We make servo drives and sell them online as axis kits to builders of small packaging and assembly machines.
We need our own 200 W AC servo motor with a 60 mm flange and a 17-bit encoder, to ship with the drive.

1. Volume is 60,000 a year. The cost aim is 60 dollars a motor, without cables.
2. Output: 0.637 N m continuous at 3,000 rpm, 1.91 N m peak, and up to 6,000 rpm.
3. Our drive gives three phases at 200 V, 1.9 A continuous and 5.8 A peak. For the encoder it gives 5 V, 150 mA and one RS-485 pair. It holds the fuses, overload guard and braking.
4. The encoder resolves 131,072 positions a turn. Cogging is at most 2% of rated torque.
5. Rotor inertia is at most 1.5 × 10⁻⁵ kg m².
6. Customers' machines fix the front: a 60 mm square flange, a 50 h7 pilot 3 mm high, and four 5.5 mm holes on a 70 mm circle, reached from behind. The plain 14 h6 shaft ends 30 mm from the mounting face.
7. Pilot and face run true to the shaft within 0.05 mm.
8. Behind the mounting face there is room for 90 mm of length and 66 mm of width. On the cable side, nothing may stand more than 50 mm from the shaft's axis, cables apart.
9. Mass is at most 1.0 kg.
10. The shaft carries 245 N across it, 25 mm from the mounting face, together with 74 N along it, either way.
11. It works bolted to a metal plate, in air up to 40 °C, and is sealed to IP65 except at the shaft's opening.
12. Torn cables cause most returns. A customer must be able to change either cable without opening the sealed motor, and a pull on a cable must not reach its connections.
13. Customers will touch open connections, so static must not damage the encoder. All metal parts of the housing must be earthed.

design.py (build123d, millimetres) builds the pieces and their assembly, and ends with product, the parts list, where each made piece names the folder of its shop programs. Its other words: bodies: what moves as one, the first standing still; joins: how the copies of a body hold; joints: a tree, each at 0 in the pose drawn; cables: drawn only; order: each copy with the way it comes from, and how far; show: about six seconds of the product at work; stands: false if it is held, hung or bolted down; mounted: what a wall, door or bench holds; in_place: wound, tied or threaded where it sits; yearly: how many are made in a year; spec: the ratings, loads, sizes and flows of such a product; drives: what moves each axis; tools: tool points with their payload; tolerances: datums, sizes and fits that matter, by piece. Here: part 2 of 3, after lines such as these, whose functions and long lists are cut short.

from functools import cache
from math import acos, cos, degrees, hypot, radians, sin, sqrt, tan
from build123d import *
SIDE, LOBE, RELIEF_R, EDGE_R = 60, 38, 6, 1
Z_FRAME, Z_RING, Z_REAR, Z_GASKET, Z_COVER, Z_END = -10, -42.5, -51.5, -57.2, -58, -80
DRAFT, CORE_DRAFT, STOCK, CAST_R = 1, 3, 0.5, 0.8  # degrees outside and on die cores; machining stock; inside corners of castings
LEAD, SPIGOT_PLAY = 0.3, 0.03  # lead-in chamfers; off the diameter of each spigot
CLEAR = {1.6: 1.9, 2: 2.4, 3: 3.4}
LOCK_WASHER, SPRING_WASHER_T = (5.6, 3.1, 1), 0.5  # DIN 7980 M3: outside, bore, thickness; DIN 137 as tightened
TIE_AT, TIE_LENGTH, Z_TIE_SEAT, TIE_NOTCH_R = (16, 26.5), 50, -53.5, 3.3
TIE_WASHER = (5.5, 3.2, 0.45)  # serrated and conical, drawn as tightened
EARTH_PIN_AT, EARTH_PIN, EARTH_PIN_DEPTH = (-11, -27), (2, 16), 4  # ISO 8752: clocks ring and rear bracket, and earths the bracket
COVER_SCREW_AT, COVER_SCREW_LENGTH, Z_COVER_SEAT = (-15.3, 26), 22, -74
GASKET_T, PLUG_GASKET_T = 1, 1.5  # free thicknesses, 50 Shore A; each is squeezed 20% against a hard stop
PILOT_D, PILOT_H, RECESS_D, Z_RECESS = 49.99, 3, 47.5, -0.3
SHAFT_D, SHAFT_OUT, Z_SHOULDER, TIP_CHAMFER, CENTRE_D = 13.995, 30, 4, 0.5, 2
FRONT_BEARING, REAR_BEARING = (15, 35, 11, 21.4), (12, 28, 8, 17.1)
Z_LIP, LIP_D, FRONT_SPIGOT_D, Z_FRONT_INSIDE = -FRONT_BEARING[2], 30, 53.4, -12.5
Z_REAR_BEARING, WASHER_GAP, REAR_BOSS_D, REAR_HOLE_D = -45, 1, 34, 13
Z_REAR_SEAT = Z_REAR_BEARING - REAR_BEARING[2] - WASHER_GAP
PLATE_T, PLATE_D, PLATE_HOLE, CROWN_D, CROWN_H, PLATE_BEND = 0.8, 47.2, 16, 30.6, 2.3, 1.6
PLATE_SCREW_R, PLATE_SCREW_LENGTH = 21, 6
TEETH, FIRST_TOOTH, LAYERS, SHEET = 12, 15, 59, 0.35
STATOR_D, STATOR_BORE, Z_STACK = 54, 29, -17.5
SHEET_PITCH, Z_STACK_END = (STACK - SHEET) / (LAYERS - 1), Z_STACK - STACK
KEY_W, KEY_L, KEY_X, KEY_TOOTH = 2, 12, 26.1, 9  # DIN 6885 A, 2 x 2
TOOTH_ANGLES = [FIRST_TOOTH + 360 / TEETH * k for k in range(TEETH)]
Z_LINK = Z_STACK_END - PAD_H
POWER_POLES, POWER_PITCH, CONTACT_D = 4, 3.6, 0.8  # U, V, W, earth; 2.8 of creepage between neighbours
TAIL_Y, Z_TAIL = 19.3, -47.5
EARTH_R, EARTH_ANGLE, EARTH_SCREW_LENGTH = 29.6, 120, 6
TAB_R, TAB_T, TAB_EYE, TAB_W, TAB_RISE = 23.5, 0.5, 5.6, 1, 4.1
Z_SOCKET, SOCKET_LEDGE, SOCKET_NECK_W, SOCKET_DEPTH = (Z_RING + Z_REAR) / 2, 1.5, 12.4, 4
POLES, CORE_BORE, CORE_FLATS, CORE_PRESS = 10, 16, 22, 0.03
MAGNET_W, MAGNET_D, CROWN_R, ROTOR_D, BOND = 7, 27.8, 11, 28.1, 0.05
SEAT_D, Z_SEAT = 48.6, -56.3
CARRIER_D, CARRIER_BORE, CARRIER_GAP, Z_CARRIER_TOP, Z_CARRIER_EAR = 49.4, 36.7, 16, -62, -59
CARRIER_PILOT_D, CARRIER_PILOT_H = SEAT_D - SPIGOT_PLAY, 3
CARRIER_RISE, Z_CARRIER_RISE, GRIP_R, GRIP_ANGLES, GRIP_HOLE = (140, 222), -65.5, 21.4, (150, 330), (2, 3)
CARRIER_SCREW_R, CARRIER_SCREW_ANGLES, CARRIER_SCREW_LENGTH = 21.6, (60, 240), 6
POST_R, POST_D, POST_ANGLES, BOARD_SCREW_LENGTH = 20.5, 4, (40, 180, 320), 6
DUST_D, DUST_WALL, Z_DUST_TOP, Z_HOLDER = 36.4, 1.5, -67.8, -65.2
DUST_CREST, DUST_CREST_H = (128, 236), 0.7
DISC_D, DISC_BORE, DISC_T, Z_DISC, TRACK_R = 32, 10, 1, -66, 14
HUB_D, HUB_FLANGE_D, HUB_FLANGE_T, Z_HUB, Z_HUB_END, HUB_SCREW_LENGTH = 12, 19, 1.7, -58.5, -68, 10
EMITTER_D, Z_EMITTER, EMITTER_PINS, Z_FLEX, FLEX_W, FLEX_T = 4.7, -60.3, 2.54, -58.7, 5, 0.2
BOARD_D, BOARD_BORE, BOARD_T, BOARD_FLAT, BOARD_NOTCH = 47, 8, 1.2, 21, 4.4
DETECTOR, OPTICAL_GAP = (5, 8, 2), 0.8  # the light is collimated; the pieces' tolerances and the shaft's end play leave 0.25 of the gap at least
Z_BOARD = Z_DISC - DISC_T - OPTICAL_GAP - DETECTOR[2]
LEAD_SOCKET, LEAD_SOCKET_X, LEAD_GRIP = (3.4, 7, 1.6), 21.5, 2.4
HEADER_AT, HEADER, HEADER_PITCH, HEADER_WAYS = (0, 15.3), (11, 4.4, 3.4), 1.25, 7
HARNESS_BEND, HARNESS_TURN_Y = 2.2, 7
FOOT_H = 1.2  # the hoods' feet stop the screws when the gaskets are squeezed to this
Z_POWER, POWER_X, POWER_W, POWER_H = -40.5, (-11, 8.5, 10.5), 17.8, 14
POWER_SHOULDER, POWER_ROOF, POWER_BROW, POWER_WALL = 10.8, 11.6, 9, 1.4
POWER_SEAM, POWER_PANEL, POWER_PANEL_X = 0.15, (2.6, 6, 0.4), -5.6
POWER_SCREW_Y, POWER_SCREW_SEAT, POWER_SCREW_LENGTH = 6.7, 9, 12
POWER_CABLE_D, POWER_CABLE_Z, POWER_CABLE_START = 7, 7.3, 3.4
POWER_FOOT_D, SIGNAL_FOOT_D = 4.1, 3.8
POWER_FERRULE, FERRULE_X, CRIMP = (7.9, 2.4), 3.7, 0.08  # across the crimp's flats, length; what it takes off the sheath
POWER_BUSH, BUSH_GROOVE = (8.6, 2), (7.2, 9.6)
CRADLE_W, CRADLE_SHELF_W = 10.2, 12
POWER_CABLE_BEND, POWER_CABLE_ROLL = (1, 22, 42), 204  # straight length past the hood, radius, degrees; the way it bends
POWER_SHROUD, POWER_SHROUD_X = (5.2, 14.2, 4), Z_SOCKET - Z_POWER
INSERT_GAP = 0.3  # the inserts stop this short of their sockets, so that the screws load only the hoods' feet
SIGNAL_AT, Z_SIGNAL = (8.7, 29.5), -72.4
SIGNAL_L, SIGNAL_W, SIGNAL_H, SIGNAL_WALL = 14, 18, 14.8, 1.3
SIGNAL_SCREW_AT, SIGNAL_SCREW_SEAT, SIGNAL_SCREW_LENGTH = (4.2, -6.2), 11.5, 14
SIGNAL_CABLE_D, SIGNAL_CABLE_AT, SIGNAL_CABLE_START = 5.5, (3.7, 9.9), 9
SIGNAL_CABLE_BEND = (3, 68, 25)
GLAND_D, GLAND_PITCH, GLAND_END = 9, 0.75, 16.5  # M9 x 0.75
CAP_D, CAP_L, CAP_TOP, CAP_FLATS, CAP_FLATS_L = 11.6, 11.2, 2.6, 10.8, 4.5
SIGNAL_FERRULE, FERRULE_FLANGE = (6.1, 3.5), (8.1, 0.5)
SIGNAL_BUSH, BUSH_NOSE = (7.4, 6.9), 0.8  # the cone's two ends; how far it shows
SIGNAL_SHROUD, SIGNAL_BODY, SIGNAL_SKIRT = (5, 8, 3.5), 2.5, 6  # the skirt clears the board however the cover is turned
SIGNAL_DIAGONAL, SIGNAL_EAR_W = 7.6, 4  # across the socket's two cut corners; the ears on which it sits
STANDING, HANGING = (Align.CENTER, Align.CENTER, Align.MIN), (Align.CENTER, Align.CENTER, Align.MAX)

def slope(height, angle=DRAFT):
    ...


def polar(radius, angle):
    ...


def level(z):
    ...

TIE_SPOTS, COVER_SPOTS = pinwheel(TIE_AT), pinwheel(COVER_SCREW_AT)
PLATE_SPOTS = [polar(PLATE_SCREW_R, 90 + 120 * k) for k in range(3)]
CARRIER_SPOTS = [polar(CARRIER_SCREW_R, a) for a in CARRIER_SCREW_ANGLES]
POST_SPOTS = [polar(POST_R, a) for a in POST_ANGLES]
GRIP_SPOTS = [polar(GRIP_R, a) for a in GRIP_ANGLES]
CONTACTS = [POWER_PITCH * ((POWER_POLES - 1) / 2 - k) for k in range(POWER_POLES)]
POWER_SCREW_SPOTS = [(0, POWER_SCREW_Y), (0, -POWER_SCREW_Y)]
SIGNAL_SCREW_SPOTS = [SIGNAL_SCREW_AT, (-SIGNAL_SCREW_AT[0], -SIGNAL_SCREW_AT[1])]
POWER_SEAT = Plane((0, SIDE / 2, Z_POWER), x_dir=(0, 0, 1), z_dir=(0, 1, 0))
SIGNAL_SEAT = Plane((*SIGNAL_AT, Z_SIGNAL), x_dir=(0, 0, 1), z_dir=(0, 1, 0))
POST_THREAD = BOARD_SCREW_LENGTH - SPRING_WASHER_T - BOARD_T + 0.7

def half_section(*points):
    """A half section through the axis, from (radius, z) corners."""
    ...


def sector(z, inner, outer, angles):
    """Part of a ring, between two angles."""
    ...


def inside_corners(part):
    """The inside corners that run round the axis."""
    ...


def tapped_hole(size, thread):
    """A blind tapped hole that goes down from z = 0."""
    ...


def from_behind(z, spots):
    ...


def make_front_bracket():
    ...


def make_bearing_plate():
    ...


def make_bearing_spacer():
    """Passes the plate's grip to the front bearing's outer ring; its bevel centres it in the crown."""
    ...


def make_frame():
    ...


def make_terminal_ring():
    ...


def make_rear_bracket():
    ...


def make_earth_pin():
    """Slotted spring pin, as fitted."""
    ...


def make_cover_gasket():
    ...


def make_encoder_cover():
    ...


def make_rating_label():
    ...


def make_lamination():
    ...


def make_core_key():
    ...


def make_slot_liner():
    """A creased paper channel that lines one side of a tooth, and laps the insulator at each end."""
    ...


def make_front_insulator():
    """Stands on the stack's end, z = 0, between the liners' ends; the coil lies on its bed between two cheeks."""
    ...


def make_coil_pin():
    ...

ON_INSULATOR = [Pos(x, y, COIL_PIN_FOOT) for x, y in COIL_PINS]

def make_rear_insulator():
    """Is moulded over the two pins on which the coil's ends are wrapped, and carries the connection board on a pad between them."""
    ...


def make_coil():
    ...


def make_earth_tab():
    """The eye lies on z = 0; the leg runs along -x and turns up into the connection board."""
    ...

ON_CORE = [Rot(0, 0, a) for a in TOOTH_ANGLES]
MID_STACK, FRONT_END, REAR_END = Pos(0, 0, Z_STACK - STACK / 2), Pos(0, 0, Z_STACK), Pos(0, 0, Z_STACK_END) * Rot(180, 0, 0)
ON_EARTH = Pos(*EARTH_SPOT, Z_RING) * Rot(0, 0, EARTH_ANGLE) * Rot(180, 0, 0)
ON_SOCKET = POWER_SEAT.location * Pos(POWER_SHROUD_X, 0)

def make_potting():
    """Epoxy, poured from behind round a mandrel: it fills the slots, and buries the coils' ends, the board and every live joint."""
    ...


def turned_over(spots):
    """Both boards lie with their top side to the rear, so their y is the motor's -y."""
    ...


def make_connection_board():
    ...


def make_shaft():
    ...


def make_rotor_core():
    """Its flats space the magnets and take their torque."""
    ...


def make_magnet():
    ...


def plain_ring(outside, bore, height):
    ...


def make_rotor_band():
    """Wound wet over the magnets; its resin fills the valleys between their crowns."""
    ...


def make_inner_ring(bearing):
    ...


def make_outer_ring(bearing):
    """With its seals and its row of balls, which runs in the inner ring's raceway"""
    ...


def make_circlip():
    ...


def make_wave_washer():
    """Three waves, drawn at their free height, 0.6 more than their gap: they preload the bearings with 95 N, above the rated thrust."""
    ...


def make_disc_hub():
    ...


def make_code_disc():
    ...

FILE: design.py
@cache
def carrier_casting():
    """The encoder carrier as it leaves the die."""
    base, top = Z_SEAT + STOCK, Z_BOARD - STOCK
    outer, inner = CARRIER_D / 2, CARRIER_BORE / 2
    with BuildPart() as casting:
        revolve(half_section((inner, base), (outer, base), (outer - slope(base - Z_CARRIER_TOP, 2), Z_CARRIER_TOP), (inner + slope(base - Z_CARRIER_TOP, 2), Z_CARRIER_TOP)))
        with BuildSketch(level(Z_CARRIER_TOP)):
            with Locations((POST_R, 0)):
                Rectangle(14, CARRIER_GAP + 2 * slope(base - Z_CARRIER_TOP, CORE_DRAFT))
        extrude(amount=base - Z_CARRIER_TOP, taper=CORE_DRAFT, mode=Mode.SUBTRACT)
        with BuildSketch(level(Z_CARRIER_TOP)):
            with PolarLocations(CARRIER_SCREW_R, 2, CARRIER_SCREW_ANGLES[0]):
                Rectangle(10, 6)
        extrude(amount=Z_CARRIER_EAR - Z_CARRIER_TOP, taper=2 * CORE_DRAFT, mode=Mode.SUBTRACT)
        extrude(sector(Z_CARRIER_TOP, inner + 0.3, outer - 0.3, CARRIER_RISE), amount=Z_CARRIER_RISE - Z_CARRIER_TOP, taper=CORE_DRAFT)
        with Locations(*[(x, y, Z_CARRIER_TOP) for x, y in POST_SPOTS]):
            Cone(POST_D / 2 - slope(top - Z_CARRIER_TOP), POST_D / 2, Z_CARRIER_TOP - top, align=HANGING)
    return casting.part


GRIP_TOPS = [(*spot, z) for spot, z in zip(GRIP_SPOTS, (Z_CARRIER_RISE, Z_CARRIER_TOP))]


def make_encoder_carrier():
    with BuildPart() as carrier:
        add(carrier_casting())
        split(bisect_by=level(Z_SEAT), keep=Keep.BOTTOM)
        split(bisect_by=level(Z_BOARD), keep=Keep.TOP)
        with Locations((0, 0, Z_SEAT - CARRIER_PILOT_H)):
            add(plain_ring(SIDE, CARRIER_PILOT_D, CARRIER_PILOT_H), mode=Mode.SUBTRACT)
        with Locations(*GRIP_TOPS):
            Hole(GRIP_HOLE[0] / 2, depth=GRIP_HOLE[1])
        with Locations(*CARRIER_SPOTS):
            Hole(CLEAR[2] / 2, depth=-Z_END)
        with Locations(*from_behind(Z_BOARD, POST_SPOTS)):
            add(tapped_hole(2, POST_THREAD), mode=Mode.SUBTRACT)
    return carrier.part


@cache
def emitter_room():
    """The emitter's bore, and the tunnel through which its lead leaves."""
    with BuildPart() as room:
        with BuildSketch(level(Z_SEAT)):
            with Locations((TRACK_R + 4, 0)):
                SlotCenterToCenter(8, FLEX_W + 1)
        extrude(amount=Z_EMITTER - Z_SEAT, taper=DRAFT)
        with BuildSketch(level(Z_EMITTER)):
            with Locations((TRACK_R, 0)):
                Circle(EMITTER_D / 2 + 0.15)
        extrude(amount=Z_HOLDER - Z_EMITTER, taper=0.6)
    return room.part


def make_dust_ring():
    """Walls the disc in, and holds the emitter under its track."""
    outer, lean = DUST_D / 2, slope(Z_DUST_TOP - Z_SEAT, 0.6)
    with BuildPart() as ring:
        revolve(half_section((outer - DUST_WALL, Z_SEAT), (outer, Z_SEAT), (outer - lean, Z_DUST_TOP), (outer - DUST_WALL + lean, Z_DUST_TOP)))
        with BuildSketch(level(Z_SEAT)):
            with Locations((TRACK_R + 1.2, 0)):
                RectangleRounded(9.8, 8.6, 2)
        extrude(amount=Z_HOLDER - Z_SEAT, taper=DRAFT)
        extrude(sector(Z_DUST_TOP, outer - DUST_WALL + lean + 0.05, outer - lean - 0.05, DUST_CREST), amount=-DUST_CREST_H, taper=DRAFT)
        # The key that clocks it in the carrier's gap
        with BuildSketch(level(Z_SEAT)):
            with Locations((outer, 0)):
                Rectangle(4, CARRIER_GAP - 0.25)
            Circle(outer - 0.5, mode=Mode.SUBTRACT)
        extrude(amount=-1.5)
        # Room for the detector
        with BuildSketch(level(Z_DUST_TOP)):
            with Locations((outer, 0)):
                Rectangle(6, DETECTOR[1] + 4)
        extrude(amount=1.4, taper=CORE_DRAFT, mode=Mode.SUBTRACT)
        add(emitter_room(), mode=Mode.SUBTRACT)
    return ring.part


def make_emitter():
    """TO-46 can with a lens; it shines along +z from its flange."""
    with BuildPart() as emitter:
        Cylinder(EMITTER_D / 2, 4.8, align=STANDING)
        fillet(emitter.edges().sort_by(Axis.Z)[-1], 1.5)
        Cylinder(2.7, 0.3, align=HANGING)
        with GridLocations(0, EMITTER_PINS, 1, 2):
            Cylinder(0.225, Z_FLEX - Z_EMITTER + 0.6, align=HANGING)
    return emitter.part


def make_lead_socket():
    """Stands on z = 0, its mouth toward +x."""
    length, width, height = LEAD_SOCKET
    with BuildPart() as socket:
        Box(length, width, height, align=STANDING)
        with Locations((length / 2, 0, height / 2)):
            Box(2 * LEAD_GRIP, FLEX_W + 0.05, FLEX_T, mode=Mode.SUBTRACT)
    return socket.part


def make_emitter_lead():
    """Flexible circuit from the emitter's pins, round the dust ring, into the socket under the board's edge."""
    reach, start, end, t = BOARD_D / 2 + 1.2, TRACK_R - 1.5, LEAD_SOCKET_X + LEAD_SOCKET[0] / 2 - LEAD_GRIP, FLEX_T
    top = Z_BOARD + (LEAD_SOCKET[2] - t) / 2
    with BuildPart() as lead:
        with BuildSketch(Plane.XZ):
            with BuildLine():
                outside = FilletPolyline((start, Z_FLEX), (reach, Z_FLEX), (reach, top), (end, top), radius=1.5)
                inside = FilletPolyline((start, Z_FLEX - t), (reach - t, Z_FLEX - t), (reach - t, top + t), (end, top + t), radius=1.5 - t)
                Line(outside @ 0, inside @ 0)
                Line(outside @ 1, inside @ 1)
            make_face()
        extrude(amount=FLEX_W / 2, both=True)
        with Locations((TRACK_R, 0, Z_FLEX)):
            with GridLocations(0, EMITTER_PINS, 1, 2):
                Hole(0.25, depth=1)
    return lead.part


def board_outline():
    with BuildSketch() as outline:
        Circle(BOARD_D / 2)
        with Locations((0, -BOARD_FLAT)):
            Rectangle(BOARD_D, 5, align=(Align.CENTER, Align.MAX), mode=Mode.SUBTRACT)
        with Locations(*turned_over([polar(BOARD_D / 2 - 0.5, a) for a in CARRIER_SCREW_ANGLES])):
            Circle(BOARD_NOTCH / 2, mode=Mode.SUBTRACT)
        Circle(BOARD_BORE / 2, mode=Mode.SUBTRACT)
    return outline.sketch


def make_encoder_board():
    with BuildPart() as board:
        extrude(board_outline(), amount=BOARD_T)
        with Locations(*turned_over(POST_SPOTS)):
            Hole(1.1)
    return board.part


def make_detector():
    with BuildPart() as detector:
        Box(*DETECTOR[:2], 0.8, align=STANDING)
        Box(DETECTOR[0] - 1, DETECTOR[1] - 2, DETECTOR[2], align=STANDING)
    return detector.part


def header_pins(radius):
    """The row of contacts, on the floor of the header's mouth."""
    with BuildSketch(Plane.XZ.offset(1 - HEADER[1] / 2)) as pins:
        with Locations((0, HEADER[2] / 2)):
            with GridLocations(HEADER_PITCH, 0, HEADER_WAYS, 1):
                Circle(radius)
    return pins.sketch


def make_board_header():
    """Stands on z = 0, its mouth toward -y."""
    width, depth, height = HEADER
    with BuildPart() as header:
        Box(width, depth, height, align=STANDING)
        with Locations((0, -0.5, height / 2)):
            Box(width - 1.2, depth - 1, height - 1.2, mode=Mode.SUBTRACT)
        with Locations((2, -0.5, height - 0.3)):
            Box(1.6, depth - 1, 0.6, mode=Mode.SUBTRACT)
        extrude(header_pins(0.15), amount=2.5)
    return header.part


def make_harness_plug():
    width, depth, height = HEADER
    with BuildPart() as plug:
        with Locations((0, -1, height / 2)):
            Box(width - 1.25, depth, height - 1.25)
        with Locations((2, -1, height - 0.5)):
            Box(1.5, depth, 0.6)
        extrude(header_pins(0.14), amount=3, mode=Mode.SUBTRACT)  # its contacts grip the pins
    return plug.part


# ---------------------------------------------------------------- plugs

def keyed(length, width, z=0.0):
    """A connector's section, with one corner cut off as its key."""
    with BuildSketch(level(z)) as section:
        Rectangle(length, width)
        chamfer(section.vertices().group_by(Axis.X)[0].sort_by(Axis.Y)[0], 1.2)
    return section.sketch


@cache
def make_power_socket():
    """Sits by its shoulders in the ring's window; its four right-angle tails stand clear of its body, and slide in the board's holes until soldered."""
    length, width, height = POWER_SHROUD
    heel, drop = Z_TAIL - Z_SOCKET, TAIL_Y - SIDE / 2
    with BuildPart() as socket:
        for across, bottom, top in ((width, -SOCKET_LEDGE, height), (SOCKET_NECK_W, -SOCKET_DEPTH, 0)):
            with BuildSketch(level(bottom)):
                RectangleRounded(length, across, 0.4)
            extrude(amount=top - bottom)
        extrude(keyed(length - 1.4, width - 1.4), amount=height, mode=Mode.SUBTRACT)
        # The earth contact is the longest: it makes first and breaks last
        for y in CONTACTS:
            with Locations((0, y)):
                Cylinder(CONTACT_D / 2, height - (0.3 if y == CONTACTS[-1] else 1.1), align=STANDING)
            with BuildLine(mode=Mode.PRIVATE) as tail:
                FilletPolyline((heel, y, -SOCKET_DEPTH), (heel, y, drop), (Z_LINK - Z_SOCKET, y, drop), radius=CONTACT_D)
            with BuildSketch(level(-SOCKET_DEPTH)):
                with Locations((heel, y)):
                    Circle(CONTACT_D / 2)
            sweep(path=tail.wire())
    return socket.part


def make_power_insert():
    length, width, height = POWER_SHROUD
    shoulder = height + INSERT_GAP
    with BuildPart() as insert:
        extrude(keyed(length - 1.5, width - 1.5, INSERT_GAP), amount=height)
        with Locations(*[(0, y) for y in CONTACTS]):
            Hole(CONTACT_D / 2 + 0.01, depth=height)
        with Locations((0, 0, shoulder)):
            Box(length, width, POWER_SCREW_SEAT - POWER_WALL - shoulder, align=STANDING)
            Box(length - 1, 5.2, POWER_H - POWER_WALL - shoulder, align=STANDING)
    return insert.part


def power_section(x, wall=0.0):
    """The power hood across its length: drafted sides, sloping shoulders and a flat roof."""
    side, roof, top, shoulder = POWER_W / 2 - wall, POWER_ROOF / 2 - wall / 2, POWER_H - wall, POWER_SHOULDER - wall / 2
    half = [(side, FOOT_H), (side - slope(shoulder), shoulder), (roof, top)]
    with BuildSketch(Plane.YZ.offset(x)) as section:
        Polygon(*half, *[(-y, z) for y, z in half[::-1]], align=None)
        fillet([v for v in section.vertices() if v.Y > FOOT_H + 1], 3 - wall)
    return section.sketch


def scallops(z, wall=0.0):
    """The hollows in which the power hood's screw heads lie."""
    mouth, back = POWER_W / 2 + 2, POWER_SCREW_Y - 2.5 - wall
    with BuildSketch(level(z)) as plan:
        with PolarLocations(0, 2):
            Polygon((-2.3 - wall, back), (2.3 + wall, back), (5.2 + wall, mouth), (-5.2 - wall, mouth), align=None)
        fillet([v for v in plan.vertices() if abs(v.Y) < back + 0.1], 2.4 + wall)
    return plan.sketch


@cache
def power_room():
    """The inside of the power hood."""
    back, front, _ = POWER_X
    start, end, ledge = back + POWER_WALL, front - 2.2, POWER_SCREW_SEAT - POWER_WALL
    with BuildPart() as room:
        extrude(power_section(start, POWER_WALL), amount=end - start)
        with BuildSketch(level(FOOT_H)):
            with Locations(((start + end) / 2, 0)):
                Rectangle(end - start, 2 * POWER_W)
        extrude(amount=POWER_H, taper=DRAFT, mode=Mode.INTERSECT)
        ends = room.faces().sort_by(Axis.X)
        fillet([e for end in (ends[0], ends[-1]) for e in end.edges() if e.center().Z > FOOT_H + 1], 0.4)
        extrude(scallops(POWER_H, 1.1), amount=ledge - POWER_H, taper=DRAFT, mode=Mode.SUBTRACT)
        with BuildSketch(level(ledge)):
            with Locations((0, POWER_SCREW_Y + 2), (0, -POWER_SCREW_Y - 2)):
                SlotCenterToCenter(4, POWER_FOOT_D + 2, rotation=90)
        extrude(amount=-ledge, taper=DRAFT, mode=Mode.SUBTRACT)
    return room.part


POWER_AXIS = Plane((0, 0, POWER_CABLE_Z), x_dir=(0, 1, 0), z_dir=(1, 0, 0))


@cache
def cable_seat():
    """The power cable's way through the hood's front wall, with the groove for its bush."""
    with BuildPart() as seat:
        for radius, (start, end) in ((POWER_CABLE_D / 2 + 0.1, (POWER_CABLE_START, POWER_X[2])), (POWER_BUSH[0] / 2, BUSH_GROOVE)):
            with BuildSketch(POWER_AXIS.offset(start)):
                Circle(radius)
            extrude(amount=end - start)
    return seat.part


def cradle_section(x, play=0.0):
    """The cradle across the cable, from the gasket up to the cable's axis."""
    top, foot = CRADLE_W / 2 + play, CRADLE_W / 2 + play + slope(POWER_CABLE_Z - FOOT_H)
    with BuildSketch(Plane.YZ.offset(x)) as section:
        Polygon((-foot, FOOT_H), (foot, FOOT_H), (top, POWER_CABLE_Z), (-top, POWER_CABLE_Z), align=None)
    return section.sketch


@cache
def cable_gate():
    """The opening in the hood's front wall through which the wired cable goes in from below."""
    with BuildPart() as gate:
        extrude(cradle_section(FERRULE_X, BOND), amount=POWER_X[2] - FERRULE_X)
        add(cable_seat())
    return gate.part


def make_power_hood():
    back, front, brow = POWER_X
    with BuildPart() as hood:
        extrude(power_section(back), amount=front - back)
        split(bisect_by=Plane((back, 0, FOOT_H), z_dir=(1, 0, -slope(1))))
        ends = hood.faces().sort_by(Axis.X)
        fillet([e for end in (ends[0], ends[-1]) for e in end.edges() if e.center().Z > FOOT_H + 1], 0.7)
        # The brow over the cable
        with BuildSketch(Plane.YZ.offset(front - 1)):
            with Locations((0, POWER_BROW)):
                Rectangle(POWER_W, POWER_H, align=(Align.CENTER, Align.MIN))
            with Locations((0, POWER_CABLE_Z)):
                Circle(CRADLE_W / 2)
            add(Plane.YZ.to_local_coords(power_section(0)), mode=Mode.INTERSECT)
        extrude(amount=brow - front + 1)
        fillet(hood.faces().sort_by(Axis.X)[-1].edges(), 0.4)
        extrude(scallops(POWER_H), amount=POWER_SCREW_SEAT - POWER_H, taper=CORE_DRAFT, mode=Mode.SUBTRACT)
        # The lid is one with the hood, and its seam a step along each side
        with BuildSketch(level(POWER_SCREW_SEAT)):
            with GridLocations(0, 2 * (POWER_W - slope(POWER_SCREW_SEAT) - POWER_SEAM), 1, 2):
                Rectangle(2 * POWER_W, POWER_W)
        extrude(amount=POWER_H - POWER_SCREW_SEAT, taper=-DRAFT, mode=Mode.SUBTRACT)
        # The sunk name panel
        with Locations((POWER_PANEL_X, 0, POWER_H)):
            Box(*POWER_PANEL, mode=Mode.SUBTRACT)
        add(power_room(), mode=Mode.SUBTRACT)
        with Locations(*POWER_SCREW_SPOTS):
            Cylinder(POWER_FOOT_D / 2, FOOT_H, align=STANDING)
            Cone(CLEAR[2] / 2, CLEAR[2] / 2 - slope(POWER_SCREW_SEAT, 0.6), POWER_SCREW_SEAT, align=STANDING, mode=Mode.SUBTRACT)
        add(cable_gate(), mode=Mode.SUBTRACT)
    return hood.part


def make_power_cradle():
    """Closes the hood's gate under the cable and squeezes the bush; its shelf hooks behind the wall and keeps the ferrule from turning."""
    _, front, brow = POWER_X
    wall, shelf = FERRULE_X + POWER_FERRULE[1], POWER_CABLE_Z - POWER_FERRULE[0] / 2 - BOND
    with BuildPart() as cradle:
        extrude(cradle_section(wall), amount=front - wall)
        with BuildSketch(POWER_AXIS.offset(front)):
            Circle(CRADLE_W / 2)
            Rectangle(CRADLE_W, CRADLE_W, align=(Align.CENTER, Align.MIN), mode=Mode.SUBTRACT)
        extrude(amount=brow - front)
        fillet(cradle.faces().sort_by(Axis.X)[-1].edges().filter_by(GeomType.CIRCLE), 0.4)
        with Locations((wall + 0.1, 0, FOOT_H)):
            Box(wall - FERRULE_X, CRADLE_SHELF_W, shelf - FOOT_H, align=(Align.MAX, Align.CENTER, Align.MIN))
        add(cable_seat(), mode=Mode.SUBTRACT)
    return cradle.part


def make_ferrule(crimp, cable_d, flange=None):
    """A brass sleeve, crimped to a hexagon on a cable's sheath; it ends at z = 0."""
    flats, length = crimp
    with BuildPart() as ferrule:
        with BuildSketch():
            RegularPolygon(flats / 2, 6, major_radius=False)
        extrude(amount=-length)
        if flange:
            Cylinder(flange[0] / 2, flange[1], align=STANDING)
        Hole((cable_d - CRIMP) / 2)
    return ferrule.part


def make_power_gasket():
    """The hood's wall and bosses press it in one closed loop, on solid ring and frame."""
    back, front, _ = POWER_X
    with BuildPart() as gasket:
        with BuildSketch():
            with Locations(((back + front) / 2, 0)):
                RectangleRounded(front - back, POWER_W, 0.7)
            with Locations((POWER_SHROUD_X, 0)):
                Rectangle(POWER_SHROUD[0] + 0.2, POWER_SHROUD[1] + 0.2, mode=Mode.SUBTRACT)
            with Locations((0, POWER_SCREW_Y + 2), (0, -POWER_SCREW_Y - 2)):
                SlotCenterToCenter(4, POWER_FOOT_D + 0.1, rotation=90, mode=Mode.SUBTRACT)
        extrude(amount=PLUG_GASKET_T)
    return gasket.part


def make_power_bush():
    return plain_ring(POWER_BUSH[0] + 0.08, POWER_CABLE_D - 0.3, POWER_BUSH[1])


def signal_section(inset=0.0):
    """The encoder socket's outline. Its two corners toward the screws are cut off, so that the hood's bosses and the gasket pass them."""
    length, width, _ = SIGNAL_SHROUD
    with BuildSketch() as section:
        Rectangle(length - 2 * inset, width - 2 * inset)
        Rectangle(SIGNAL_W, SIGNAL_DIAGONAL - 2 * inset, rotation=45, mode=Mode.INTERSECT)
    return section.sketch


def signal_mouth(inset, z=0.0):
    """The section in which socket and insert meet: a third cut corner is its key."""
    length, width, _ = SIGNAL_SHROUD
    with BuildSketch(level(z)) as mouth:
        add(keyed(length - 2 * inset, width - 2 * inset))
        add(signal_section(inset), mode=Mode.INTERSECT)
    return mouth.sketch


def make_signal_socket():
    """Its skirt lines the cover's window and keeps the wires off the metal."""
    length, width, height = SIGNAL_SHROUD
    with BuildPart() as socket:
        with BuildSketch():
            RectangleRounded(length + 0.3, width + 0.3, 1.2)
        extrude(amount=-SIGNAL_SKIRT, taper=CORE_DRAFT)
        with Locations((0, 0, -SIGNAL_BODY)):
            Box(length - 1.5, width - 1.5, SIGNAL_SKIRT, align=HANGING, mode=Mode.SUBTRACT)
        Box(length + 1.2, SIGNAL_EAR_W, 0.6, align=STANDING)
        extrude(signal_section(), amount=0.6)
        with BuildSketch():
            add(signal_section())
            add(signal_mouth(0.6), mode=Mode.SUBTRACT)
        extrude(amount=height)
        with GridLocations(1.5, 1.5, 2, 3):
            Cylinder(0.25, height - 0.6, align=STANDING)
    return socket.part


def make_signal_insert():
    length, width, height = SIGNAL_SHROUD
    with BuildPart() as insert:
        extrude(signal_mouth(0.65, 0.6 + INSERT_GAP), amount=height)
        with GridLocations(1.5, 1.5, 2, 3):
            Hole(0.26, depth=height - 0.3)
        with BuildSketch(level(height + INSERT_GAP)):
            Rectangle(length - 0.6, width - 0.4)
            add(signal_section(), mode=Mode.INTERSECT)
        extrude(amount=SIGNAL_H - SIGNAL_WALL - height - INSERT_GAP)
    return insert.part


def screw_corners(z, radius):
    """The two corners of the encoder hood through which its screws pass."""
    x, y = SIGNAL_SCREW_AT
    with BuildSketch(level(z)) as corners:
        with PolarLocations(0, 2):
            with Locations((x + 6 - radius, y - 6 + radius)):
                RectangleRounded(12, 12, radius)
    return corners.sketch


@cache
def signal_room():
    """The inside of the encoder hood."""
    with BuildPart() as room:
        with BuildSketch(level(FOOT_H)):
            RectangleRounded(SIGNAL_L - 2 * SIGNAL_WALL, SIGNAL_W - 2 * SIGNAL_WALL, 0.7)
        extrude(amount=SIGNAL_H - SIGNAL_WALL - FOOT_H, taper=0.6)
        extrude(screw_corners(SIGNAL_H, SIGNAL_FOOT_D / 2 + 1.1), amount=-SIGNAL_H, taper=0.6, mode=Mode.SUBTRACT)
        fillet(room.edges().group_by(Axis.Z)[-1], 0.4)
    return room.part


GLAND_AXIS = Plane((0, *SIGNAL_CABLE_AT), x_dir=(0, 1, 0), z_dir=(1, 0, 0))


def make_signal_hood():
    """Its nozzle has a moulded thread for the gland's nut, and a hexagon socket in its end that keeps the cable's ferrule from turning."""
    wall = SIGNAL_L / 2 - SIGNAL_WALL
    with BuildPart() as hood:
        with BuildSketch(level(FOOT_H)):
            RectangleRounded(SIGNAL_L, SIGNAL_W, 1.4)
        extrude(amount=SIGNAL_H - FOOT_H, taper=0.6)
        fillet(hood.edges().group_by(Axis.Z)[-1], 0.6)
        with BuildSketch(GLAND_AXIS.offset(wall)):
            Circle(GLAND_D / 2)
        extrude(amount=GLAND_END - wall, taper=0.6)
        add(signal_room(), mode=Mode.SUBTRACT)
        with BuildSketch(GLAND_AXIS.offset(GLAND_END)):
            Circle(SIGNAL_CABLE_D / 2 + 0.2)
        extrude(amount=wall - 0.4 - GLAND_END, taper=0.6, mode=Mode.SUBTRACT)
        with BuildSketch(GLAND_AXIS.offset(GLAND_END)):
            RegularPolygon(SIGNAL_FERRULE[0] / 2 + 0.08, 6, major_radius=False)
        extrude(amount=-SIGNAL_FERRULE[1] - 0.2, taper=0.6, mode=Mode.SUBTRACT)
        with Locations(*SIGNAL_SCREW_SPOTS):
            Cylinder(SIGNAL_FOOT_D / 2, FOOT_H, align=STANDING)
            Cone(CLEAR[1.6] / 2 + slope(SIGNAL_SCREW_SEAT, 0.6), CLEAR[1.6] / 2, SIGNAL_SCREW_SEAT, align=STANDING, mode=Mode.SUBTRACT)
        with Locations(*[(x, y, SIGNAL_H) for x, y in SIGNAL_SCREW_SPOTS]):
            Hole(1.7, depth=SIGNAL_H - SIGNAL_SCREW_SEAT)
        # The sunk name panel
        with Locations((-1.2, 0, SIGNAL_H)):
            Box(3.4, 8.6, 0.4, mode=Mode.SUBTRACT)
    return hood.part


def make_signal_gasket():
    with BuildPart() as gasket:
        with BuildSketch():
            RectangleRounded(SIGNAL_L, SIGNAL_W, 1.4)
            add(signal_section(-0.05), mode=Mode.SUBTRACT)
            Rectangle(SIGNAL_SHROUD[0] + 1.3, SIGNAL_EAR_W + 0.1, mode=Mode.SUBTRACT)
            add(screw_corners(0, SIGNAL_FOOT_D / 2 + 0.05), mode=Mode.SUBTRACT)
        extrude(amount=PLUG_GASKET_T)
    return gasket.part

def make_gland_cap():
    """A nut on the hood's nozzle, which ends at z = 0: its cone closes the bush on the sheath, and its shoulder clamps the ferrule's flange."""
    (wide, narrow), shoulder, mouth = SIGNAL_BUSH, FERRULE_FLANGE[1], CAP_TOP - CAP_L
    with BuildPart() as cap:
        revolve(half_section((GLAND_D / 2 + 0.02, mouth), (CAP_D / 2, mouth), (CAP_D / 2 - slope(CAP_L, 0.6), CAP_TOP), (narrow / 2, CAP_TOP),
                             (wide / 2, shoulder), (GLAND_D / 2 + 0.02 - slope(shoulder - mouth, 0.6), shoulder)))
        fillet(cap.edges().group_by(Axis.Z)[-1].sort_by(SortBy.RADIUS)[-1], 0.7)
        fillet(inside_corners(cap.part), 0.3)
        # Spanner flats
        with BuildSketch(level(CAP_TOP)):
            with PolarLocations(CAP_FLATS / 2 - slope(CAP_FLATS_L, 0.6), 6):
                Rectangle(2, CAP_D / 2, align=(Align.MIN, Align.CENTER))
        extrude(amount=-CAP_FLATS_L, taper=0.6, mode=Mode.SUBTRACT)
    return cap.part


def make_signal_bush():
    (wide, narrow), foot = (d / 2 + 0.04 for d in SIGNAL_BUSH), FERRULE_FLANGE[1]
    bore, top = SIGNAL_CABLE_D / 2 - 0.15, CAP_TOP + BUSH_NOSE
    with BuildPart() as bush:
        revolve(half_section((bore, foot), (wide, foot), (narrow, CAP_TOP), (narrow, top), (bore, top)))
    return bush.part


def cable_way(inside, bend):
    """A cable's middle line: along x out of its plug, then curving toward +y."""
    straight, radius, angle = bend
    with BuildLine() as way:
        lead = Line((-inside, 0), (straight, 0))
        JernArc(lead @ 1, (1, 0), radius, angle)
    return way.wire()


def sheath(diameter, bore, way):
    with BuildPart() as cable:
        with BuildSketch(Plane(way @ 0, z_dir=(1, 0, 0))):
            Circle(diameter / 2)
            Circle(bore / 2, mode=Mode.SUBTRACT)
        sweep(path=way)
    return cable.part


POWER_WAY = cable_way(POWER_X[2] - POWER_CABLE_START, POWER_CABLE_BEND)
SIGNAL_MOUTH = GLAND_END + CAP_TOP
SIGNAL_WAY = cable_way(SIGNAL_MOUTH - SIGNAL_CABLE_START, SIGNAL_CABLE_BEND)


def make_power_cable():
    return sheath(POWER_CABLE_D, 5.2, POWER_WAY)


def make_signal_cable():
    return sheath(SIGNAL_CABLE_D, 3.6, SIGNAL_WAY)


# ---------------------------------------------------------------- screws

def make_screw(size, length, socket=False):
    """ISO 4762 with a hexagon socket, or ISO 7045 with a cross recess."""
    head_d, head_h = (5.5, 3) if socket else {1.6: (3.2, 1.3), 2: (4, 1.6), 3: (5.6, 2.4)}[size]
    with BuildPart() as screw:
        Cylinder(size / 2, length, align=HANGING)
        chamfer(screw.edges().sort_by(Axis.Z)[0], 0.12 * size)
        Cylinder(head_d / 2, head_h, align=STANDING)
        fillet(screw.edges().sort_by(Axis.Z)[-1], 0.3 if socket else 0.55 * head_h)
        with BuildSketch(level(head_h)):
            if socket:
                RegularPolygon(1.25, 6, major_radius=False)
            else:
                Rectangle(0.55 * head_d, 0.13 * head_d)
                Rectangle(0.13 * head_d, 0.55 * head_d)
        extrude(amount=-0.55 * head_h, mode=Mode.SUBTRACT)
    return screw.part


# ---------------------------------------------------------------- assembly

MOTOR = Plane((0, 0, SIDE / 2), x_dir=(0, 1, 0), z_dir=(1, 0, 0)).location
POWER, SIGNAL = MOTOR * POWER_SEAT.location, MOTOR * SIGNAL_SEAT.location
ON_BOARD = MOTOR * Pos(0, 0, Z_BOARD) * Rot(180, 0, 0)
ON_HEADER = ON_BOARD * Pos(HEADER_AT[0], -HEADER_AT[1], BOARD_T)
ON_GLAND = SIGNAL * GLAND_AXIS.offset(GLAND_END).location
POWER_EXIT = POWER * Pos(POWER_X[2], 0, POWER_CABLE_Z) * Rot(POWER_CABLE_ROLL, 0, 0)
SIGNAL_EXIT = SIGNAL * Pos(SIGNAL_MOUTH, *SIGNAL_CABLE_AT)


def along(z):
    return MOTOR * Pos(0, 0, z)


if __name__ == "__main__":
    lamination, liner, coil, pin, magnet = make_lamination(), make_slot_liner(), make_coil(), make_coil_pin(), make_magnet()
    assembly = Compound(children=[
        MOTOR * make_front_bracket(),  # Front bracket-1
        along(Z_RECESS) * make_bearing_plate(),  # Bearing plate-1
        MOTOR * make_bearing_spacer(),  # Bearing spacer-1
        *[along(Z_RECESS + PLATE_T) * Pos(x, y) * make_screw(2, PLATE_SCREW_LENGTH) for x, y in PLATE_SPOTS],  # Plate screw
        MOTOR * make_frame(),  # Frame-1
        *[MOTOR * tooth * Pos(0, 0, Z_STACK - SHEET - SHEET_PITCH * k) * lamination for tooth in ON_CORE for k in range(LAYERS)],  # Lamination
        MOTOR * ON_CORE[KEY_TOOTH] * Pos(KEY_X, 0, Z_STACK - KEY_L / 2) * make_core_key(),  # Core key-1
        *[MOTOR * tooth * MID_STACK * Rot(flip, 0, 0) * liner for tooth in ON_CORE for flip in (0, 180)],  # Slot liner
        *[MOTOR * tooth * FRONT_END * make_front_insulator() for tooth in ON_CORE],  # Front insulator
        *[MOTOR * tooth * REAR_END * make_rear_insulator() for tooth in ON_CORE],  # Rear insulator
        *[MOTOR * tooth * REAR_END * place * pin for tooth in ON_CORE for place in ON_INSULATOR],  # Coil pin
        *[MOTOR * tooth * MID_STACK * coil for tooth in ON_CORE],  # Coil
        MOTOR * make_potting(),  # Potting-1
        MOTOR * ON_EARTH * make_earth_tab(),  # Earth tab-1
        MOTOR * ON_EARTH * Pos(0, 0, TAB_T) * plain_ring(*LOCK_WASHER),  # Earth washer-1
        MOTOR * ON_EARTH * Pos(0, 0, TAB_T + LOCK_WASHER[2]) * make_screw(3, EARTH_SCREW_LENGTH),  # Earth screw-1
        along(Z_LINK) * Rot(180, 0, 0) * make_connection_board(),  # Connection board-1
        MOTOR * ON_SOCKET * make_power_socket(),  # Power socket-1
        MOTOR * make_terminal_ring(),  # Terminal ring-1
        along(Z_RING + EARTH_PIN_DEPTH - EARTH_PIN[1]) * Pos(*EARTH_PIN_AT) * make_earth_pin(),  # Earth pin-1
        MOTOR * make_rear_bracket(),  # Rear bracket-1
        *[MOTOR * place * plain_ring(*TIE_WASHER) for place in from_behind(Z_TIE_SEAT, TIE_SPOTS)],  # Tie washer
        *[MOTOR * place * make_screw(3, TIE_LENGTH, socket=True) for place in from_behind(Z_TIE_SEAT - TIE_WASHER[2], TIE_SPOTS)],  # Tie screw
        MOTOR * make_shaft(),  # Shaft-1
        along(Z_STACK_END) * make_rotor_core(),  # Rotor core-1
        *[along(Z_STACK_END) * Rot(0, 0, 360 / POLES * k) * magnet for k in range(POLES)],  # Magnet
        along(Z_STACK_END) * make_rotor_band(),  # Rotor band-1
        along(Z_LIP) * make_inner_ring(FRONT_BEARING),  # Front bearing inner ring-1
        along(Z_LIP) * make_outer_ring(FRONT_BEARING),  # Front bearing outer ring-1
        MOTOR * make_circlip(),  # Circlip-1
        along(Z_REAR_SEAT + WASHER_GAP) * make_inner_ring(REAR_BEARING),  # Rear bearing inner ring-1
        along(Z_REAR_SEAT + WASHER_GAP) * make_outer_ring(REAR_BEARING),  # Rear bearing outer ring-1
        along(Z_REAR_SEAT + WASHER_GAP / 2) * make_wave_washer(),  # Wave washer-1
        MOTOR * make_disc_hub(),  # Disc hub-1
        along(Z_DISC - DISC_T) * make_code_disc(),  # Code disc-1
        along(Z_HUB_END - SPRING_WASHER_T) * plain_ring(7, 3.2, SPRING_WASHER_T),  # Hub washer-1
        along(Z_HUB_END - SPRING_WASHER_T) * Rot(180, 0, 0) * make_screw(3, HUB_SCREW_LENGTH, socket=True),  # Hub screw-1
        MOTOR * make_encoder_carrier(),  # Encoder carrier-1
        *[MOTOR * place * make_screw(2, CARRIER_SCREW_LENGTH) for place in from_behind(Z_CARRIER_EAR, CARRIER_SPOTS)],  # Carrier screw
        MOTOR * make_dust_ring(),  # Dust ring-1
        along(Z_EMITTER) * Pos(TRACK_R, 0) * Rot(180, 0, 0) * make_emitter(),  # Emitter-1
        MOTOR * make_emitter_lead(),  # Emitter lead-1
        ON_BOARD * make_encoder_board(),  # Encoder board-1
        along(Z_BOARD) * Pos(TRACK_R, 0) * make_detector(),  # Detector-1
        along(Z_BOARD) * Pos(LEAD_SOCKET_X, 0) * make_lead_socket(),  # Lead socket-1
        ON_HEADER * make_board_header(),  # Board header-1
        ON_HEADER * make_harness_plug(),  # Harness plug-1
        *[MOTOR * place * plain_ring(5, 2.2, SPRING_WASHER_T) for place in from_behind(Z_BOARD - BOARD_T, POST_SPOTS)],  # Board washer
        *[MOTOR * place * make_screw(2, BOARD_SCREW_LENGTH) for place in from_behind(Z_BOARD - BOARD_T - SPRING_WASHER_T, POST_SPOTS)],  # Board screw
        along((Z_GASKET + Z_COVER - GASKET_T) / 2) * make_cover_gasket(),  # Cover gasket-1
        MOTOR * make_encoder_cover(),  # Encoder cover-1
        *[MOTOR * place * make_screw(3, COVER_SCREW_LENGTH) for place in from_behind(Z_COVER_SEAT, COVER_SPOTS)],  # Cover screw
        SIGNAL * make_signal_socket(),  # Encoder socket-1
        SIGNAL * make_signal_gasket(),  # Encoder plug gasket-1
        SIGNAL * make_signal_insert(),  # Encoder plug insert-1
        SIGNAL * make_signal_hood(),  # Encoder plug hood-1
        ON_GLAND * make_ferrule(SIGNAL_FERRULE, SIGNAL_CABLE_D, FERRULE_FLANGE),  # Encoder cable ferrule-1
        ON_GLAND * make_signal_bush(),  # Encoder cable bush-1
        ON_GLAND * make_gland_cap(),  # Gland cap-1
        SIGNAL_EXIT * make_signal_cable(),  # Encoder cable-1
        *[SIGNAL * Pos(x, y, SIGNAL_SCREW_SEAT) * make_screw(1.6, SIGNAL_SCREW_LENGTH) for x, y in SIGNAL_SCREW_SPOTS],  # Encoder plug screw
        POWER * make_power_gasket(),  # Power plug gasket-1
        POWER * Pos(POWER_SHROUD_X, 0) * make_power_insert(),  # Power plug insert-1
        POWER * make_power_hood(),  # Power plug hood-1
        POWER * make_power_cradle(),  # Power cable cradle-1
        POWER * POWER_AXIS.offset((sum(BUSH_GROOVE) - POWER_BUSH[1]) / 2).location * make_power_bush(),  # Power cable bush-1
        POWER * POWER_AXIS.offset(FERRULE_X + POWER_FERRULE[1]).location * make_ferrule(POWER_FERRULE, POWER_CABLE_D),  # Power cable ferrule-1
        POWER_EXIT * make_power_cable(),  # Power cable-1
        *[POWER * Pos(x, y, POWER_SCREW_SEAT) * make_screw(2, POWER_SCREW_LENGTH) for x, y in POWER_SCREW_SPOTS],  # Power plug screw
        along((Z_FRAME + Z_RING) / 2) * Pos(SIDE / 2, 0) * Rot(0, 90, 0) * make_rating_label(),  # Rating label-1
    ])


def copies(name, count, first=1):
    return [f"{name}-{k}" for k in range(first, first + count)]


def spot(place, point, heading):
    """A cable's point and direction on the fixed body, from those in a piece's own coordinates."""
    origin = place.position
    return ["stator", list((place * Pos(*point)).position), list((place * Pos(*heading)).position - origin)]


def core_run(start, exit_place, way, offset):
    """A core from its contact in the plug's insert, through the sheath, to the cut end."""
    run = [start]
    for share in (0, 0.25, 0.5, 0.75, 1):
        across = Vector(0, 0, 1).cross(way % share)
        run.append(spot(exit_place, way @ share + across * offset[0] + Vector(0, 0, offset[1]), way % share))
    return run


def harness_run(k):
    """A wire from the header, folded back in a loop of 50 mm or more that lets the cover come off, and up into the socket."""
    start, end = HEADER_AT[0] + HEADER_PITCH * (k - 3), SIGNAL_AT[0] + 1.5 * (1.5 - k)
    mouth, z = HEADER_AT[1] + HEADER[1] / 2 + 1, Z_BOARD - BOARD_T - HEADER[2] / 2
    back, up, down = z - 2 * HARNESS_BEND, (0, 1, 0), (0, -1, 0)
    way = [((start, mouth, z), up), ((start, mouth + HARNESS_BEND, z - HARNESS_BEND), (0, 0, -1)), ((start, mouth, back), down),
           ((start, HARNESS_TURN_Y, back), down), (((start + end) / 2, HARNESS_TURN_Y - (end - start) / 2, back), (1, 0, 0)), ((end, HARNESS_TURN_Y, back), up),
           ((end, SIGNAL_AT[1] - SIGNAL_SKIRT - 1, Z_SIGNAL), up), ((end, SIGNAL_AT[1] - SIGNAL_BODY, Z_SIGNAL), up)]
    return [spot(MOTOR, point, heading) for point, heading in way]


def cable(diameter, finish, through):
    return {"d": diameter, "finish": finish, "through": through}


def made(folder, material, finish, **more):
    return {"folder": folder, "material": material, "finish": finish, **more}


def bought(name, finish, material, grams, **more):
    return {"bought": name, "finish": finish, "material": material, "grams": grams, **more}


def gland_thread(male, start, end):
    return {"male": male, "d": GLAND_D, "pitch": GLAND_PITCH, "from": list(start), "to": list(end)}


def held(diameter, z, size):
    """The limits of a round face on the shaft's axis."""
    return {"at": [0, 0, z], "d": diameter, "size": size}


def held_spigot(bore, z):
    """A spigot is h7 on its bore's size, and is drawn at its lower limit."""
    return held(bore - SPIGOT_PLAY, z, [0, SPIGOT_PLAY])


def put(names, way, travel):
    return {"put": [names] if isinstance(names, str) else names, "from": way, "travel": travel}


BODY_PAINT = "#2a2b2f paint"
FRONT, REAR, ABOVE, BELOW = [1, 0, 0], [-1, 0, 0], [0, 0, 1], [0, 0, -1]
STACKS = [copies("Lamination", LAYERS, 1 + LAYERS * k) for k in range(TEETH)]
MAGNETS, PINS = copies("Magnet", POLES), copies("Coil pin", 2 * TEETH)


def outward(angle):
    return [0, *polar(1, angle)]


def tooth_steps(k):
    return [
        *[put(sheet, REAR, 2) for sheet in STACKS[k]],
        put(f"Slot liner-{2 * k + 1}", outward(TOOTH_ANGLES[k] + 90), 10),
        put(f"Slot liner-{2 * k + 2}", outward(TOOTH_ANGLES[k] - 90), 10),
        put(f"Front insulator-{k + 1}", FRONT, 10),
        put(f"Rear insulator-{k + 1}", REAR, 10),
        put(copies("Coil pin", 2, 2 * k + 1), REAR, 10),  # they come moulded into the insulator
        {"put": [f"Coil-{k + 1}"], "in_place": "wound"},
    ]


# Electrics. The servo drive is in its own cabinet: it holds the inverter, the overload guard, the stop circuit and the dynamic brake.
# Motor rail: three phases, 200 V, 1.9 A rated and 5.8 A peak, from the drive by the power cable (4 x 0.5 mm2), plug and socket to the
#   connection board, which joins four coils in series for each phase and makes the star point.
#   Earth: socket, board, tab, frame; from there the spring pin to the rear bracket, and the screws to front bracket and cover.
# Encoder rail: 5 V, 0.15 A, from the drive by the encoder cable, plug, socket and harness to the encoder board, which makes 3.3 V,
#   feeds the emitter by its flexible lead, reads the detector, and answers on one RS-485 pair, which a TVS array guards at the header.
POWER_FACE, SIGNAL_FACE = POWER_SHROUD_X + POWER_SHROUD[0] / 2 - 0.5, SIGNAL_SHROUD[0] / 2 - 0.3
POWER_CORES = [("#c0281e plastic", 65), ("#e8e4dc plastic", 335), ("#1e46a0 plastic", 155), ("#9bb520 plastic", 245)]  # U, V, W, earth
SIGNAL_CORES = [("#c0281e plastic", 45), ("black plastic", 135), ("#7fb2e0 plastic", 225), ("#e8e4dc plastic", 315)]  # 5 V, 0 V, data pair
cables = [
    *[cable(2, finish, core_run(spot(POWER, (POWER_FACE, polar(1.5, a + POWER_CABLE_ROLL)[0], POWER_CABLE_Z + polar(1.5, a + POWER_CABLE_ROLL)[1]), (1, 0, 0)), POWER_EXIT, POWER_WAY, polar(1.5, a)))
      for finish, a in POWER_CORES],
    *[cable(1.1, finish, core_run(spot(SIGNAL, (SIGNAL_FACE, 2.6 + polar(0.9, a)[0], SIGNAL_CABLE_AT[1] + polar(0.9, a)[1]), (1, 0, 0)), SIGNAL_EXIT, SIGNAL_WAY, polar(0.9, a)))
      for finish, a in SIGNAL_CORES],
    *[cable(0.7, finish, harness_run(k)) for k, (finish, _) in enumerate(SIGNAL_CORES)],
]

product = {
    "name": "AC servo motor, 200 W, 60 mm flange",
    "yearly": 60000,
    "pieces": {
        "Front bracket": made("front_bracket", "aluminium A380", "aluminium"),
        "Bearing plate": made("bearing_plate", "steel DC01", "blackened steel"),
        "Bearing spacer": made("bearing_spacer", "sintered steel", "steel"),
        "Frame": made("frame", "aluminium 6063-T6", BODY_PAINT),
        "Lamination": made("lamination", "electrical steel M270-35A", "steel"),
        "Front insulator": made("front_insulator", "PBT-GF30 V0", "#e6dcc0 plastic"),
        "Rear insulator": made("rear_insulator", "PBT-GF30 V0", "#e6dcc0 plastic"),
        "Earth tab": made("earth_tab", "brass C260", "brass"),
        "Connection board": made("connection_board", "FR4", "green plastic"),
        "Terminal ring": made("terminal_ring", "bakelite", "#27282c plastic"),
        "Rear bracket": made("rear_bracket", "aluminium A380", BODY_PAINT),
        "Shaft": made("shaft", "steel C45", "steel"),
        "Rotor core": made("rotor_core", "sintered steel", "steel"),
        "Disc hub": made("disc_hub", "aluminium 6061-T6", "aluminium"),
        "Encoder carrier": made("encoder_carrier", "aluminium A380", "aluminium"),
        "Dust ring": made("dust_ring", "PBT-GF30", "black plastic"),
        "Encoder board": made("encoder_board", "FR4", "green plastic"),
        "Cover gasket": made("cover_gasket", "rubber NBR", "#55565a rubber"),
        "Encoder cover": made("encoder_cover", "aluminium A380", BODY_PAINT),
        "Encoder plug gasket": made("encoder_plug_gasket", "rubber NBR", "black rubber"),
        "Encoder plug hood": made("encoder_plug_hood", "PBT-GF30 V0", "#38393e plastic",
                                  threads=[gland_thread(True, (GLAND_END, *SIGNAL_CABLE_AT), (SIGNAL_MOUTH - CAP_L, *SIGNAL_CABLE_AT))]),
        "Encoder cable bush": made("encoder_cable_bush", "rubber NBR", "#d2bc3c rubber"),
        "Gland cap": made("gland_cap", "PBT-GF30 V0", "#2c2d31 plastic", threads=[gland_thread(False, (0, 0, CAP_TOP - CAP_L), (0, 0, 0))]),
        "Power plug gasket": made("power_plug_gasket", "rubber NBR", "black rubber"),
        "Power plug hood": made("power_plug_hood", "PBT-GF30 V0", "#38393e plastic"),
        "Power cable cradle": made("power_cable_cradle", "PBT-GF30 V0", "#38393e plastic"),
        "Power cable bush": made("power_cable_bush", "rubber NBR", "black rubber"),
        "Rating label": made("rating_label", "PET", "#b4b6b8 plastic"),
        "Coil": bought("enamelled copper winding wire 0.45 mm, class F, coil of 82 turns", "copper", "copper", 7.9),
        "Coil pin": bought("tinned bobbin pin 0.6 x 6", "tin", "phosphor bronze", 0.015),
        "Core key": bought("parallel key DIN 6885 A 2 x 2 x 12", "steel", "steel", 0.36),
        "Slot liner": bought("pre-creased slot liner, aramid paper 0.25, 24 long", "#efe9d6 plastic", "aramid paper", 0.08, flexible=True),
        "Potting": bought("heat-conducting epoxy potting resin, class F", "#4a4038 plastic", "epoxy", 22),
        "Magnet": bought("NdFeB bread-loaf magnet N42SH, 7 x 2.85 x 21, crown R11", "nickel", "neodymium", 2.95),
        "Rotor band": bought("resin-bonded glass-fibre banding tape 0.15", "#c8b878 plastic", "glass fibre", 0.8),
        "Front bearing inner ring": {"bought": "BEARING 6202"},
        "Front bearing outer ring": {"bought": "BEARING 6202"},
        "Rear bearing inner ring": {"bought": "BEARING 6001"},
        "Rear bearing outer ring": {"bought": "BEARING 6001"},
        "Circlip": bought("circlip DIN 471 15 x 1", "blackened steel", "spring steel", 0.7, flexible=True),
        "Wave washer": bought("wave spring washer 22.6 x 27.4 x 0.5 for a 28 mm bearing", "steel", "spring steel", 0.75, flexible=True),
        "Code disc": bought("glass code disc 32 x 10 x 1, 512 lines with index and commutation tracks", "clear", "glass", 1.8),
        "Emitter": bought("infrared LED 850 nm with lens, TO-46, 20 mA", "steel", "steel", 0.3),
        "Emitter lead": bought("polyimide flat flexible cable, 2 cores, 5 mm", "#d9822b plastic", "polyimide", 0.1, flexible=True),
        "Detector": bought("photodiode array for optical encoders, 3.3 V, sine and cosine outputs", "#707078 plastic", "glass", 0.2),
        "Board header": bought("7-way board header, 1.25 mm pitch, side entry", "#e08a3c plastic", "PA6", 0.3),
        "Lead socket": bought("2-way socket for flat flexible cable, side entry", "black plastic", "PA6", 0.06),
        "Harness plug": bought("7-way crimp plug, 1.25 mm pitch, keyed", "#d8d8dc plastic", "PA6", 0.2),
        "Encoder socket": bought("6-way signal socket, panel mount, keyed, 1 A", "white plastic", "PBT", 0.5),
        "Encoder plug insert": bought("6-way signal plug insert, right angle, keyed, 1 A", "white plastic", "PBT", 0.7),
        "Power socket": bought("4-way motor socket, 3.6 mm pitch, right-angle tails, leading earth, keyed, 250 V 7 A", "black plastic", "PBT", 0.9),
        "Power plug insert": bought("4-way motor plug insert, 3.6 mm pitch, right angle, keyed, 250 V 7 A", "black plastic", "PBT", 1.2),
        "Power cable": bought("motor cable 4 x 0.5 mm2, 300 V, 7 mm sheath", "#c9ccd2 plastic", "PVC", 1.6),
        "Encoder cable": bought("shielded encoder cable 2 x 2 x 0.2 mm2, 5.5 mm sheath", "#2e2f33 rubber", "PVC", 1.7),
        "Tie screw": {"bought": f"ISO4762 M3x{TIE_LENGTH}", "finish": "blackened steel"},
        "Hub screw": {"bought": f"ISO4762 M3x{HUB_SCREW_LENGTH}"},
        "Hub washer": {"bought": "DIN137 M3"},
        "Board washer": {"bought": "DIN137 M2"},
        "Earth washer": bought("spring lock washer DIN 7980 M3", "zinc steel", "spring steel", 0.1),
        "Tie washer": bought("serrated conical lock washer M3, 5.5 x 3.2 x 0.45", "zinc steel", "spring steel", 0.05),
        "Earth pin": bought("slotted spring pin ISO 8752 2 x 16", "zinc steel", "spring steel", 0.25),
        "Power cable ferrule": bought("crimp ferrule for a 7 mm sheath, 2.4 long", "brass", "brass", 0.3),
        "Encoder cable ferrule": bought("flanged crimp ferrule for a 5.5 mm sheath, 4 long", "brass", "brass", 0.4),
        "Cover screw": {"bought": f"ISO7045 M3x{COVER_SCREW_LENGTH}", "finish": "blackened steel"},
        "Earth screw": {"bought": f"ISO7045 M3x{EARTH_SCREW_LENGTH}"},
        "Plate screw": {"bought": f"ISO7045 M2x{PLATE_SCREW_LENGTH}", "finish": "blackened steel"},
        "Carrier screw": {"bought": f"ISO7045 M2x{CARRIER_SCREW_LENGTH}"},
        "Board screw": {"bought": f"ISO7045 M2x{BOARD_SCREW_LENGTH}"},
        "Power plug screw": {"bought": f"ISO7045 M2x{POWER_SCREW_LENGTH}", "finish": "blackened steel"},
        "Encoder plug screw": {"bought": f"ISO7045 M1.6x{SIGNAL_SCREW_LENGTH}", "finish": "blackened steel"},
    },
    "bodies": {
        "stator": ["Front bracket-1"],
        "rotor": ["Shaft-1", "Rotor core-1", *MAGNETS, "Rotor band-1", "Front bearing inner ring-1", "Rear bearing inner ring-1", "Circlip-1",
                  "Disc hub-1", "Code disc-1", "Hub washer-1", "Hub screw-1"],
    },
    # The three housing joints are closed with anaerobic sealant. Tie, hub, plate, carrier, cover and plug screws carry
    # a locking patch; neither is listed as a join
    "joins": [
        *[[a, b, "glue"] for stack in STACKS for a, b in zip(stack, stack[1:])],  # bonding varnish on the strip
        *[[f"Rear insulator-{k // 2 + 1}", pin, "overmould"] for k, pin in enumerate(PINS)],
        *[[f"Coil-{k // 2 + 1}", pin, "solder"] for k, pin in enumerate(PINS)],
        *[[pin, "Connection board-1", "solder"] for pin in PINS],
        ["Core key-1", STACKS[KEY_TOOTH][LAYERS // 4], "glue"],
        *[[f"Coil-{k}", "Potting-1", "glue"] for k in range(1, TEETH + 1)],
        *[[stack[0], "Potting-1", "glue"] for stack in STACKS],
        ["Potting-1", "Frame-1", "glue"],  # what carries the torque is the frame, shrunk at 150 C onto the ring of twelve teeth
        ["Earth tab-1", "Connection board-1", "solder"],
        ["Power socket-1", "Connection board-1", "solder"],
        ["Power socket-1", "Terminal ring-1", "glue"],
        ["Earth pin-1", "Frame-1", "press"],
        ["Earth pin-1", "Rear bracket-1", "press"],
        ["Front bearing outer ring-1", "Front bracket-1", "glue"],  # retaining compound
        ["Rotor core-1", "Shaft-1", "press"],
        *[[magnet, "Rotor core-1", "glue"] for magnet in MAGNETS],
        *[["Rotor band-1", magnet, "glue"] for magnet in MAGNETS],
        ["Front bearing inner ring-1", "Shaft-1", "press"],
        ["Rear bearing inner ring-1", "Shaft-1", "press"],
        ["Disc hub-1", "Shaft-1", "press"],
        ["Code disc-1", "Disc hub-1", "glue"],
        ["Dust ring-1", "Encoder carrier-1", "glue"],
        ["Emitter-1", "Dust ring-1", "glue"],
        ["Emitter lead-1", "Emitter-1", "solder"],
        ["Lead socket-1", "Encoder board-1", "solder"],
        ["Detector-1", "Encoder board-1", "solder"],
        ["Board header-1", "Encoder board-1", "solder"],
        ["Harness plug-1", "Board header-1", "press"],  # a plug with a friction latch
        ["Encoder socket-1", "Encoder cover-1", "glue"],
        ["Encoder plug insert-1", "Encoder plug hood-1", "glue"],
        ["Gland cap-1", "Encoder plug hood-1", "glue"],  # the adhesive that seals and locks its thread
        ["Encoder cable ferrule-1", "Encoder cable-1", "crimp"],  # its flange takes a pull to the nut, and its flats a twist to the hood
        ["Encoder cable bush-1", "Gland cap-1", "press"],
        ["Encoder cable-1", "Encoder cable bush-1", "press"],
        ["Power plug insert-1", "Power plug hood-1", "glue"],
        ["Power cable cradle-1", "Power plug hood-1", "glue"],
        ["Power cable-1", "Power cable bush-1", "press"],
        ["Power cable ferrule-1", "Power cable-1", "crimp"],  # it takes a pull on the cable to the hood's front wall
        ["Rating label-1", "Frame-1", "glue"],
    ],
    "joints": [{"name": "shaft", "type": "hinge", "on": "stator", "moves": "rotor", "at": [0, 0, SIDE / 2], "axis": FRONT}],
    "drives": [{"joint": "shaft", "by": ["Coil-1", "Magnet-1"], "rated": 0.637, "peak": 1.91, "speed": 36000, "brake": False}],
    "tools": [{"on": "Shaft-1", "at": [SHAFT_OUT - 5, 0, SIDE / 2], "payload_kg": 25}],
    "cables": cables,
    "order": [
        *[{"group": f"tooth {k + 1}", "steps": tooth_steps(k)} for k in range(TEETH)],
        # The teeth are stood loosely round a mandrel, and a collet closes the ring
        {"group": "core", "steps": [*[put(f"@tooth {k + 1}", REAR, 40) for k in range(TEETH)], put("Core key-1", outward(TOOTH_ANGLES[KEY_TOOTH]), 10)]},
        {"group": "ring", "steps": [{"put": ["Terminal ring-1"]}, put("Power socket-1", ABOVE, 20)]},
        # Every joint on the board is soldered from behind, in the open, and tested before the resin is poured
        {"group": "wound stator", "steps": [
            {"put": ["Frame-1"]},
            put("@core", REAR, 40),
            put("Earth tab-1", REAR, 15),
            put("Connection board-1", REAR, 15),  # it keeps the tab from turning under its screw
            put("Earth washer-1", REAR, 15),
            put("Earth screw-1", REAR, 15),
            put("Earth pin-1", REAR, 10),
            put("@ring", REAR, 20),
            {"put": ["Potting-1"], "in_place": "poured"},
        ]},
        {"group": "rotor", "steps": [
            {"put": ["Shaft-1"]},
            put("Rotor core-1", REAR, 50),
            *[put(magnet, outward(360 / POLES * k), 10) for k, magnet in enumerate(MAGNETS)],
            {"put": ["Rotor band-1"], "in_place": "wound"},
            put(["Front bearing inner ring-1", "Front bearing outer ring-1"], FRONT, 45),
            put("Circlip-1", FRONT, 35),
        ]},
        {"group": "optics", "steps": [
            {"put": ["Encoder carrier-1"]},
            put("Dust ring-1", REAR, 20),
            put("Emitter-1", FRONT, 15),
            {"put": ["Emitter lead-1"], "path": [[1.2, 0, 0], [0, 20, 0]]},
        ]},
        {"group": "cover", "steps": [{"put": ["Encoder cover-1"]}, put("Encoder socket-1", ABOVE, 15)]},
        {"group": "board", "steps": [{"put": ["Encoder board-1"]}, put(["Detector-1", "Lead socket-1"], FRONT, 10), put("Board header-1", REAR, 10)]},
        # Both cables are dressed and crimped on the bench
        {"group": "encoder loom", "steps": [
            {"put": ["Encoder cable-1"]},
            put("Gland cap-1", REAR, 20),
            put("Encoder cable bush-1", REAR, 20),
            put("Encoder cable ferrule-1", REAR, 20),
        ]},
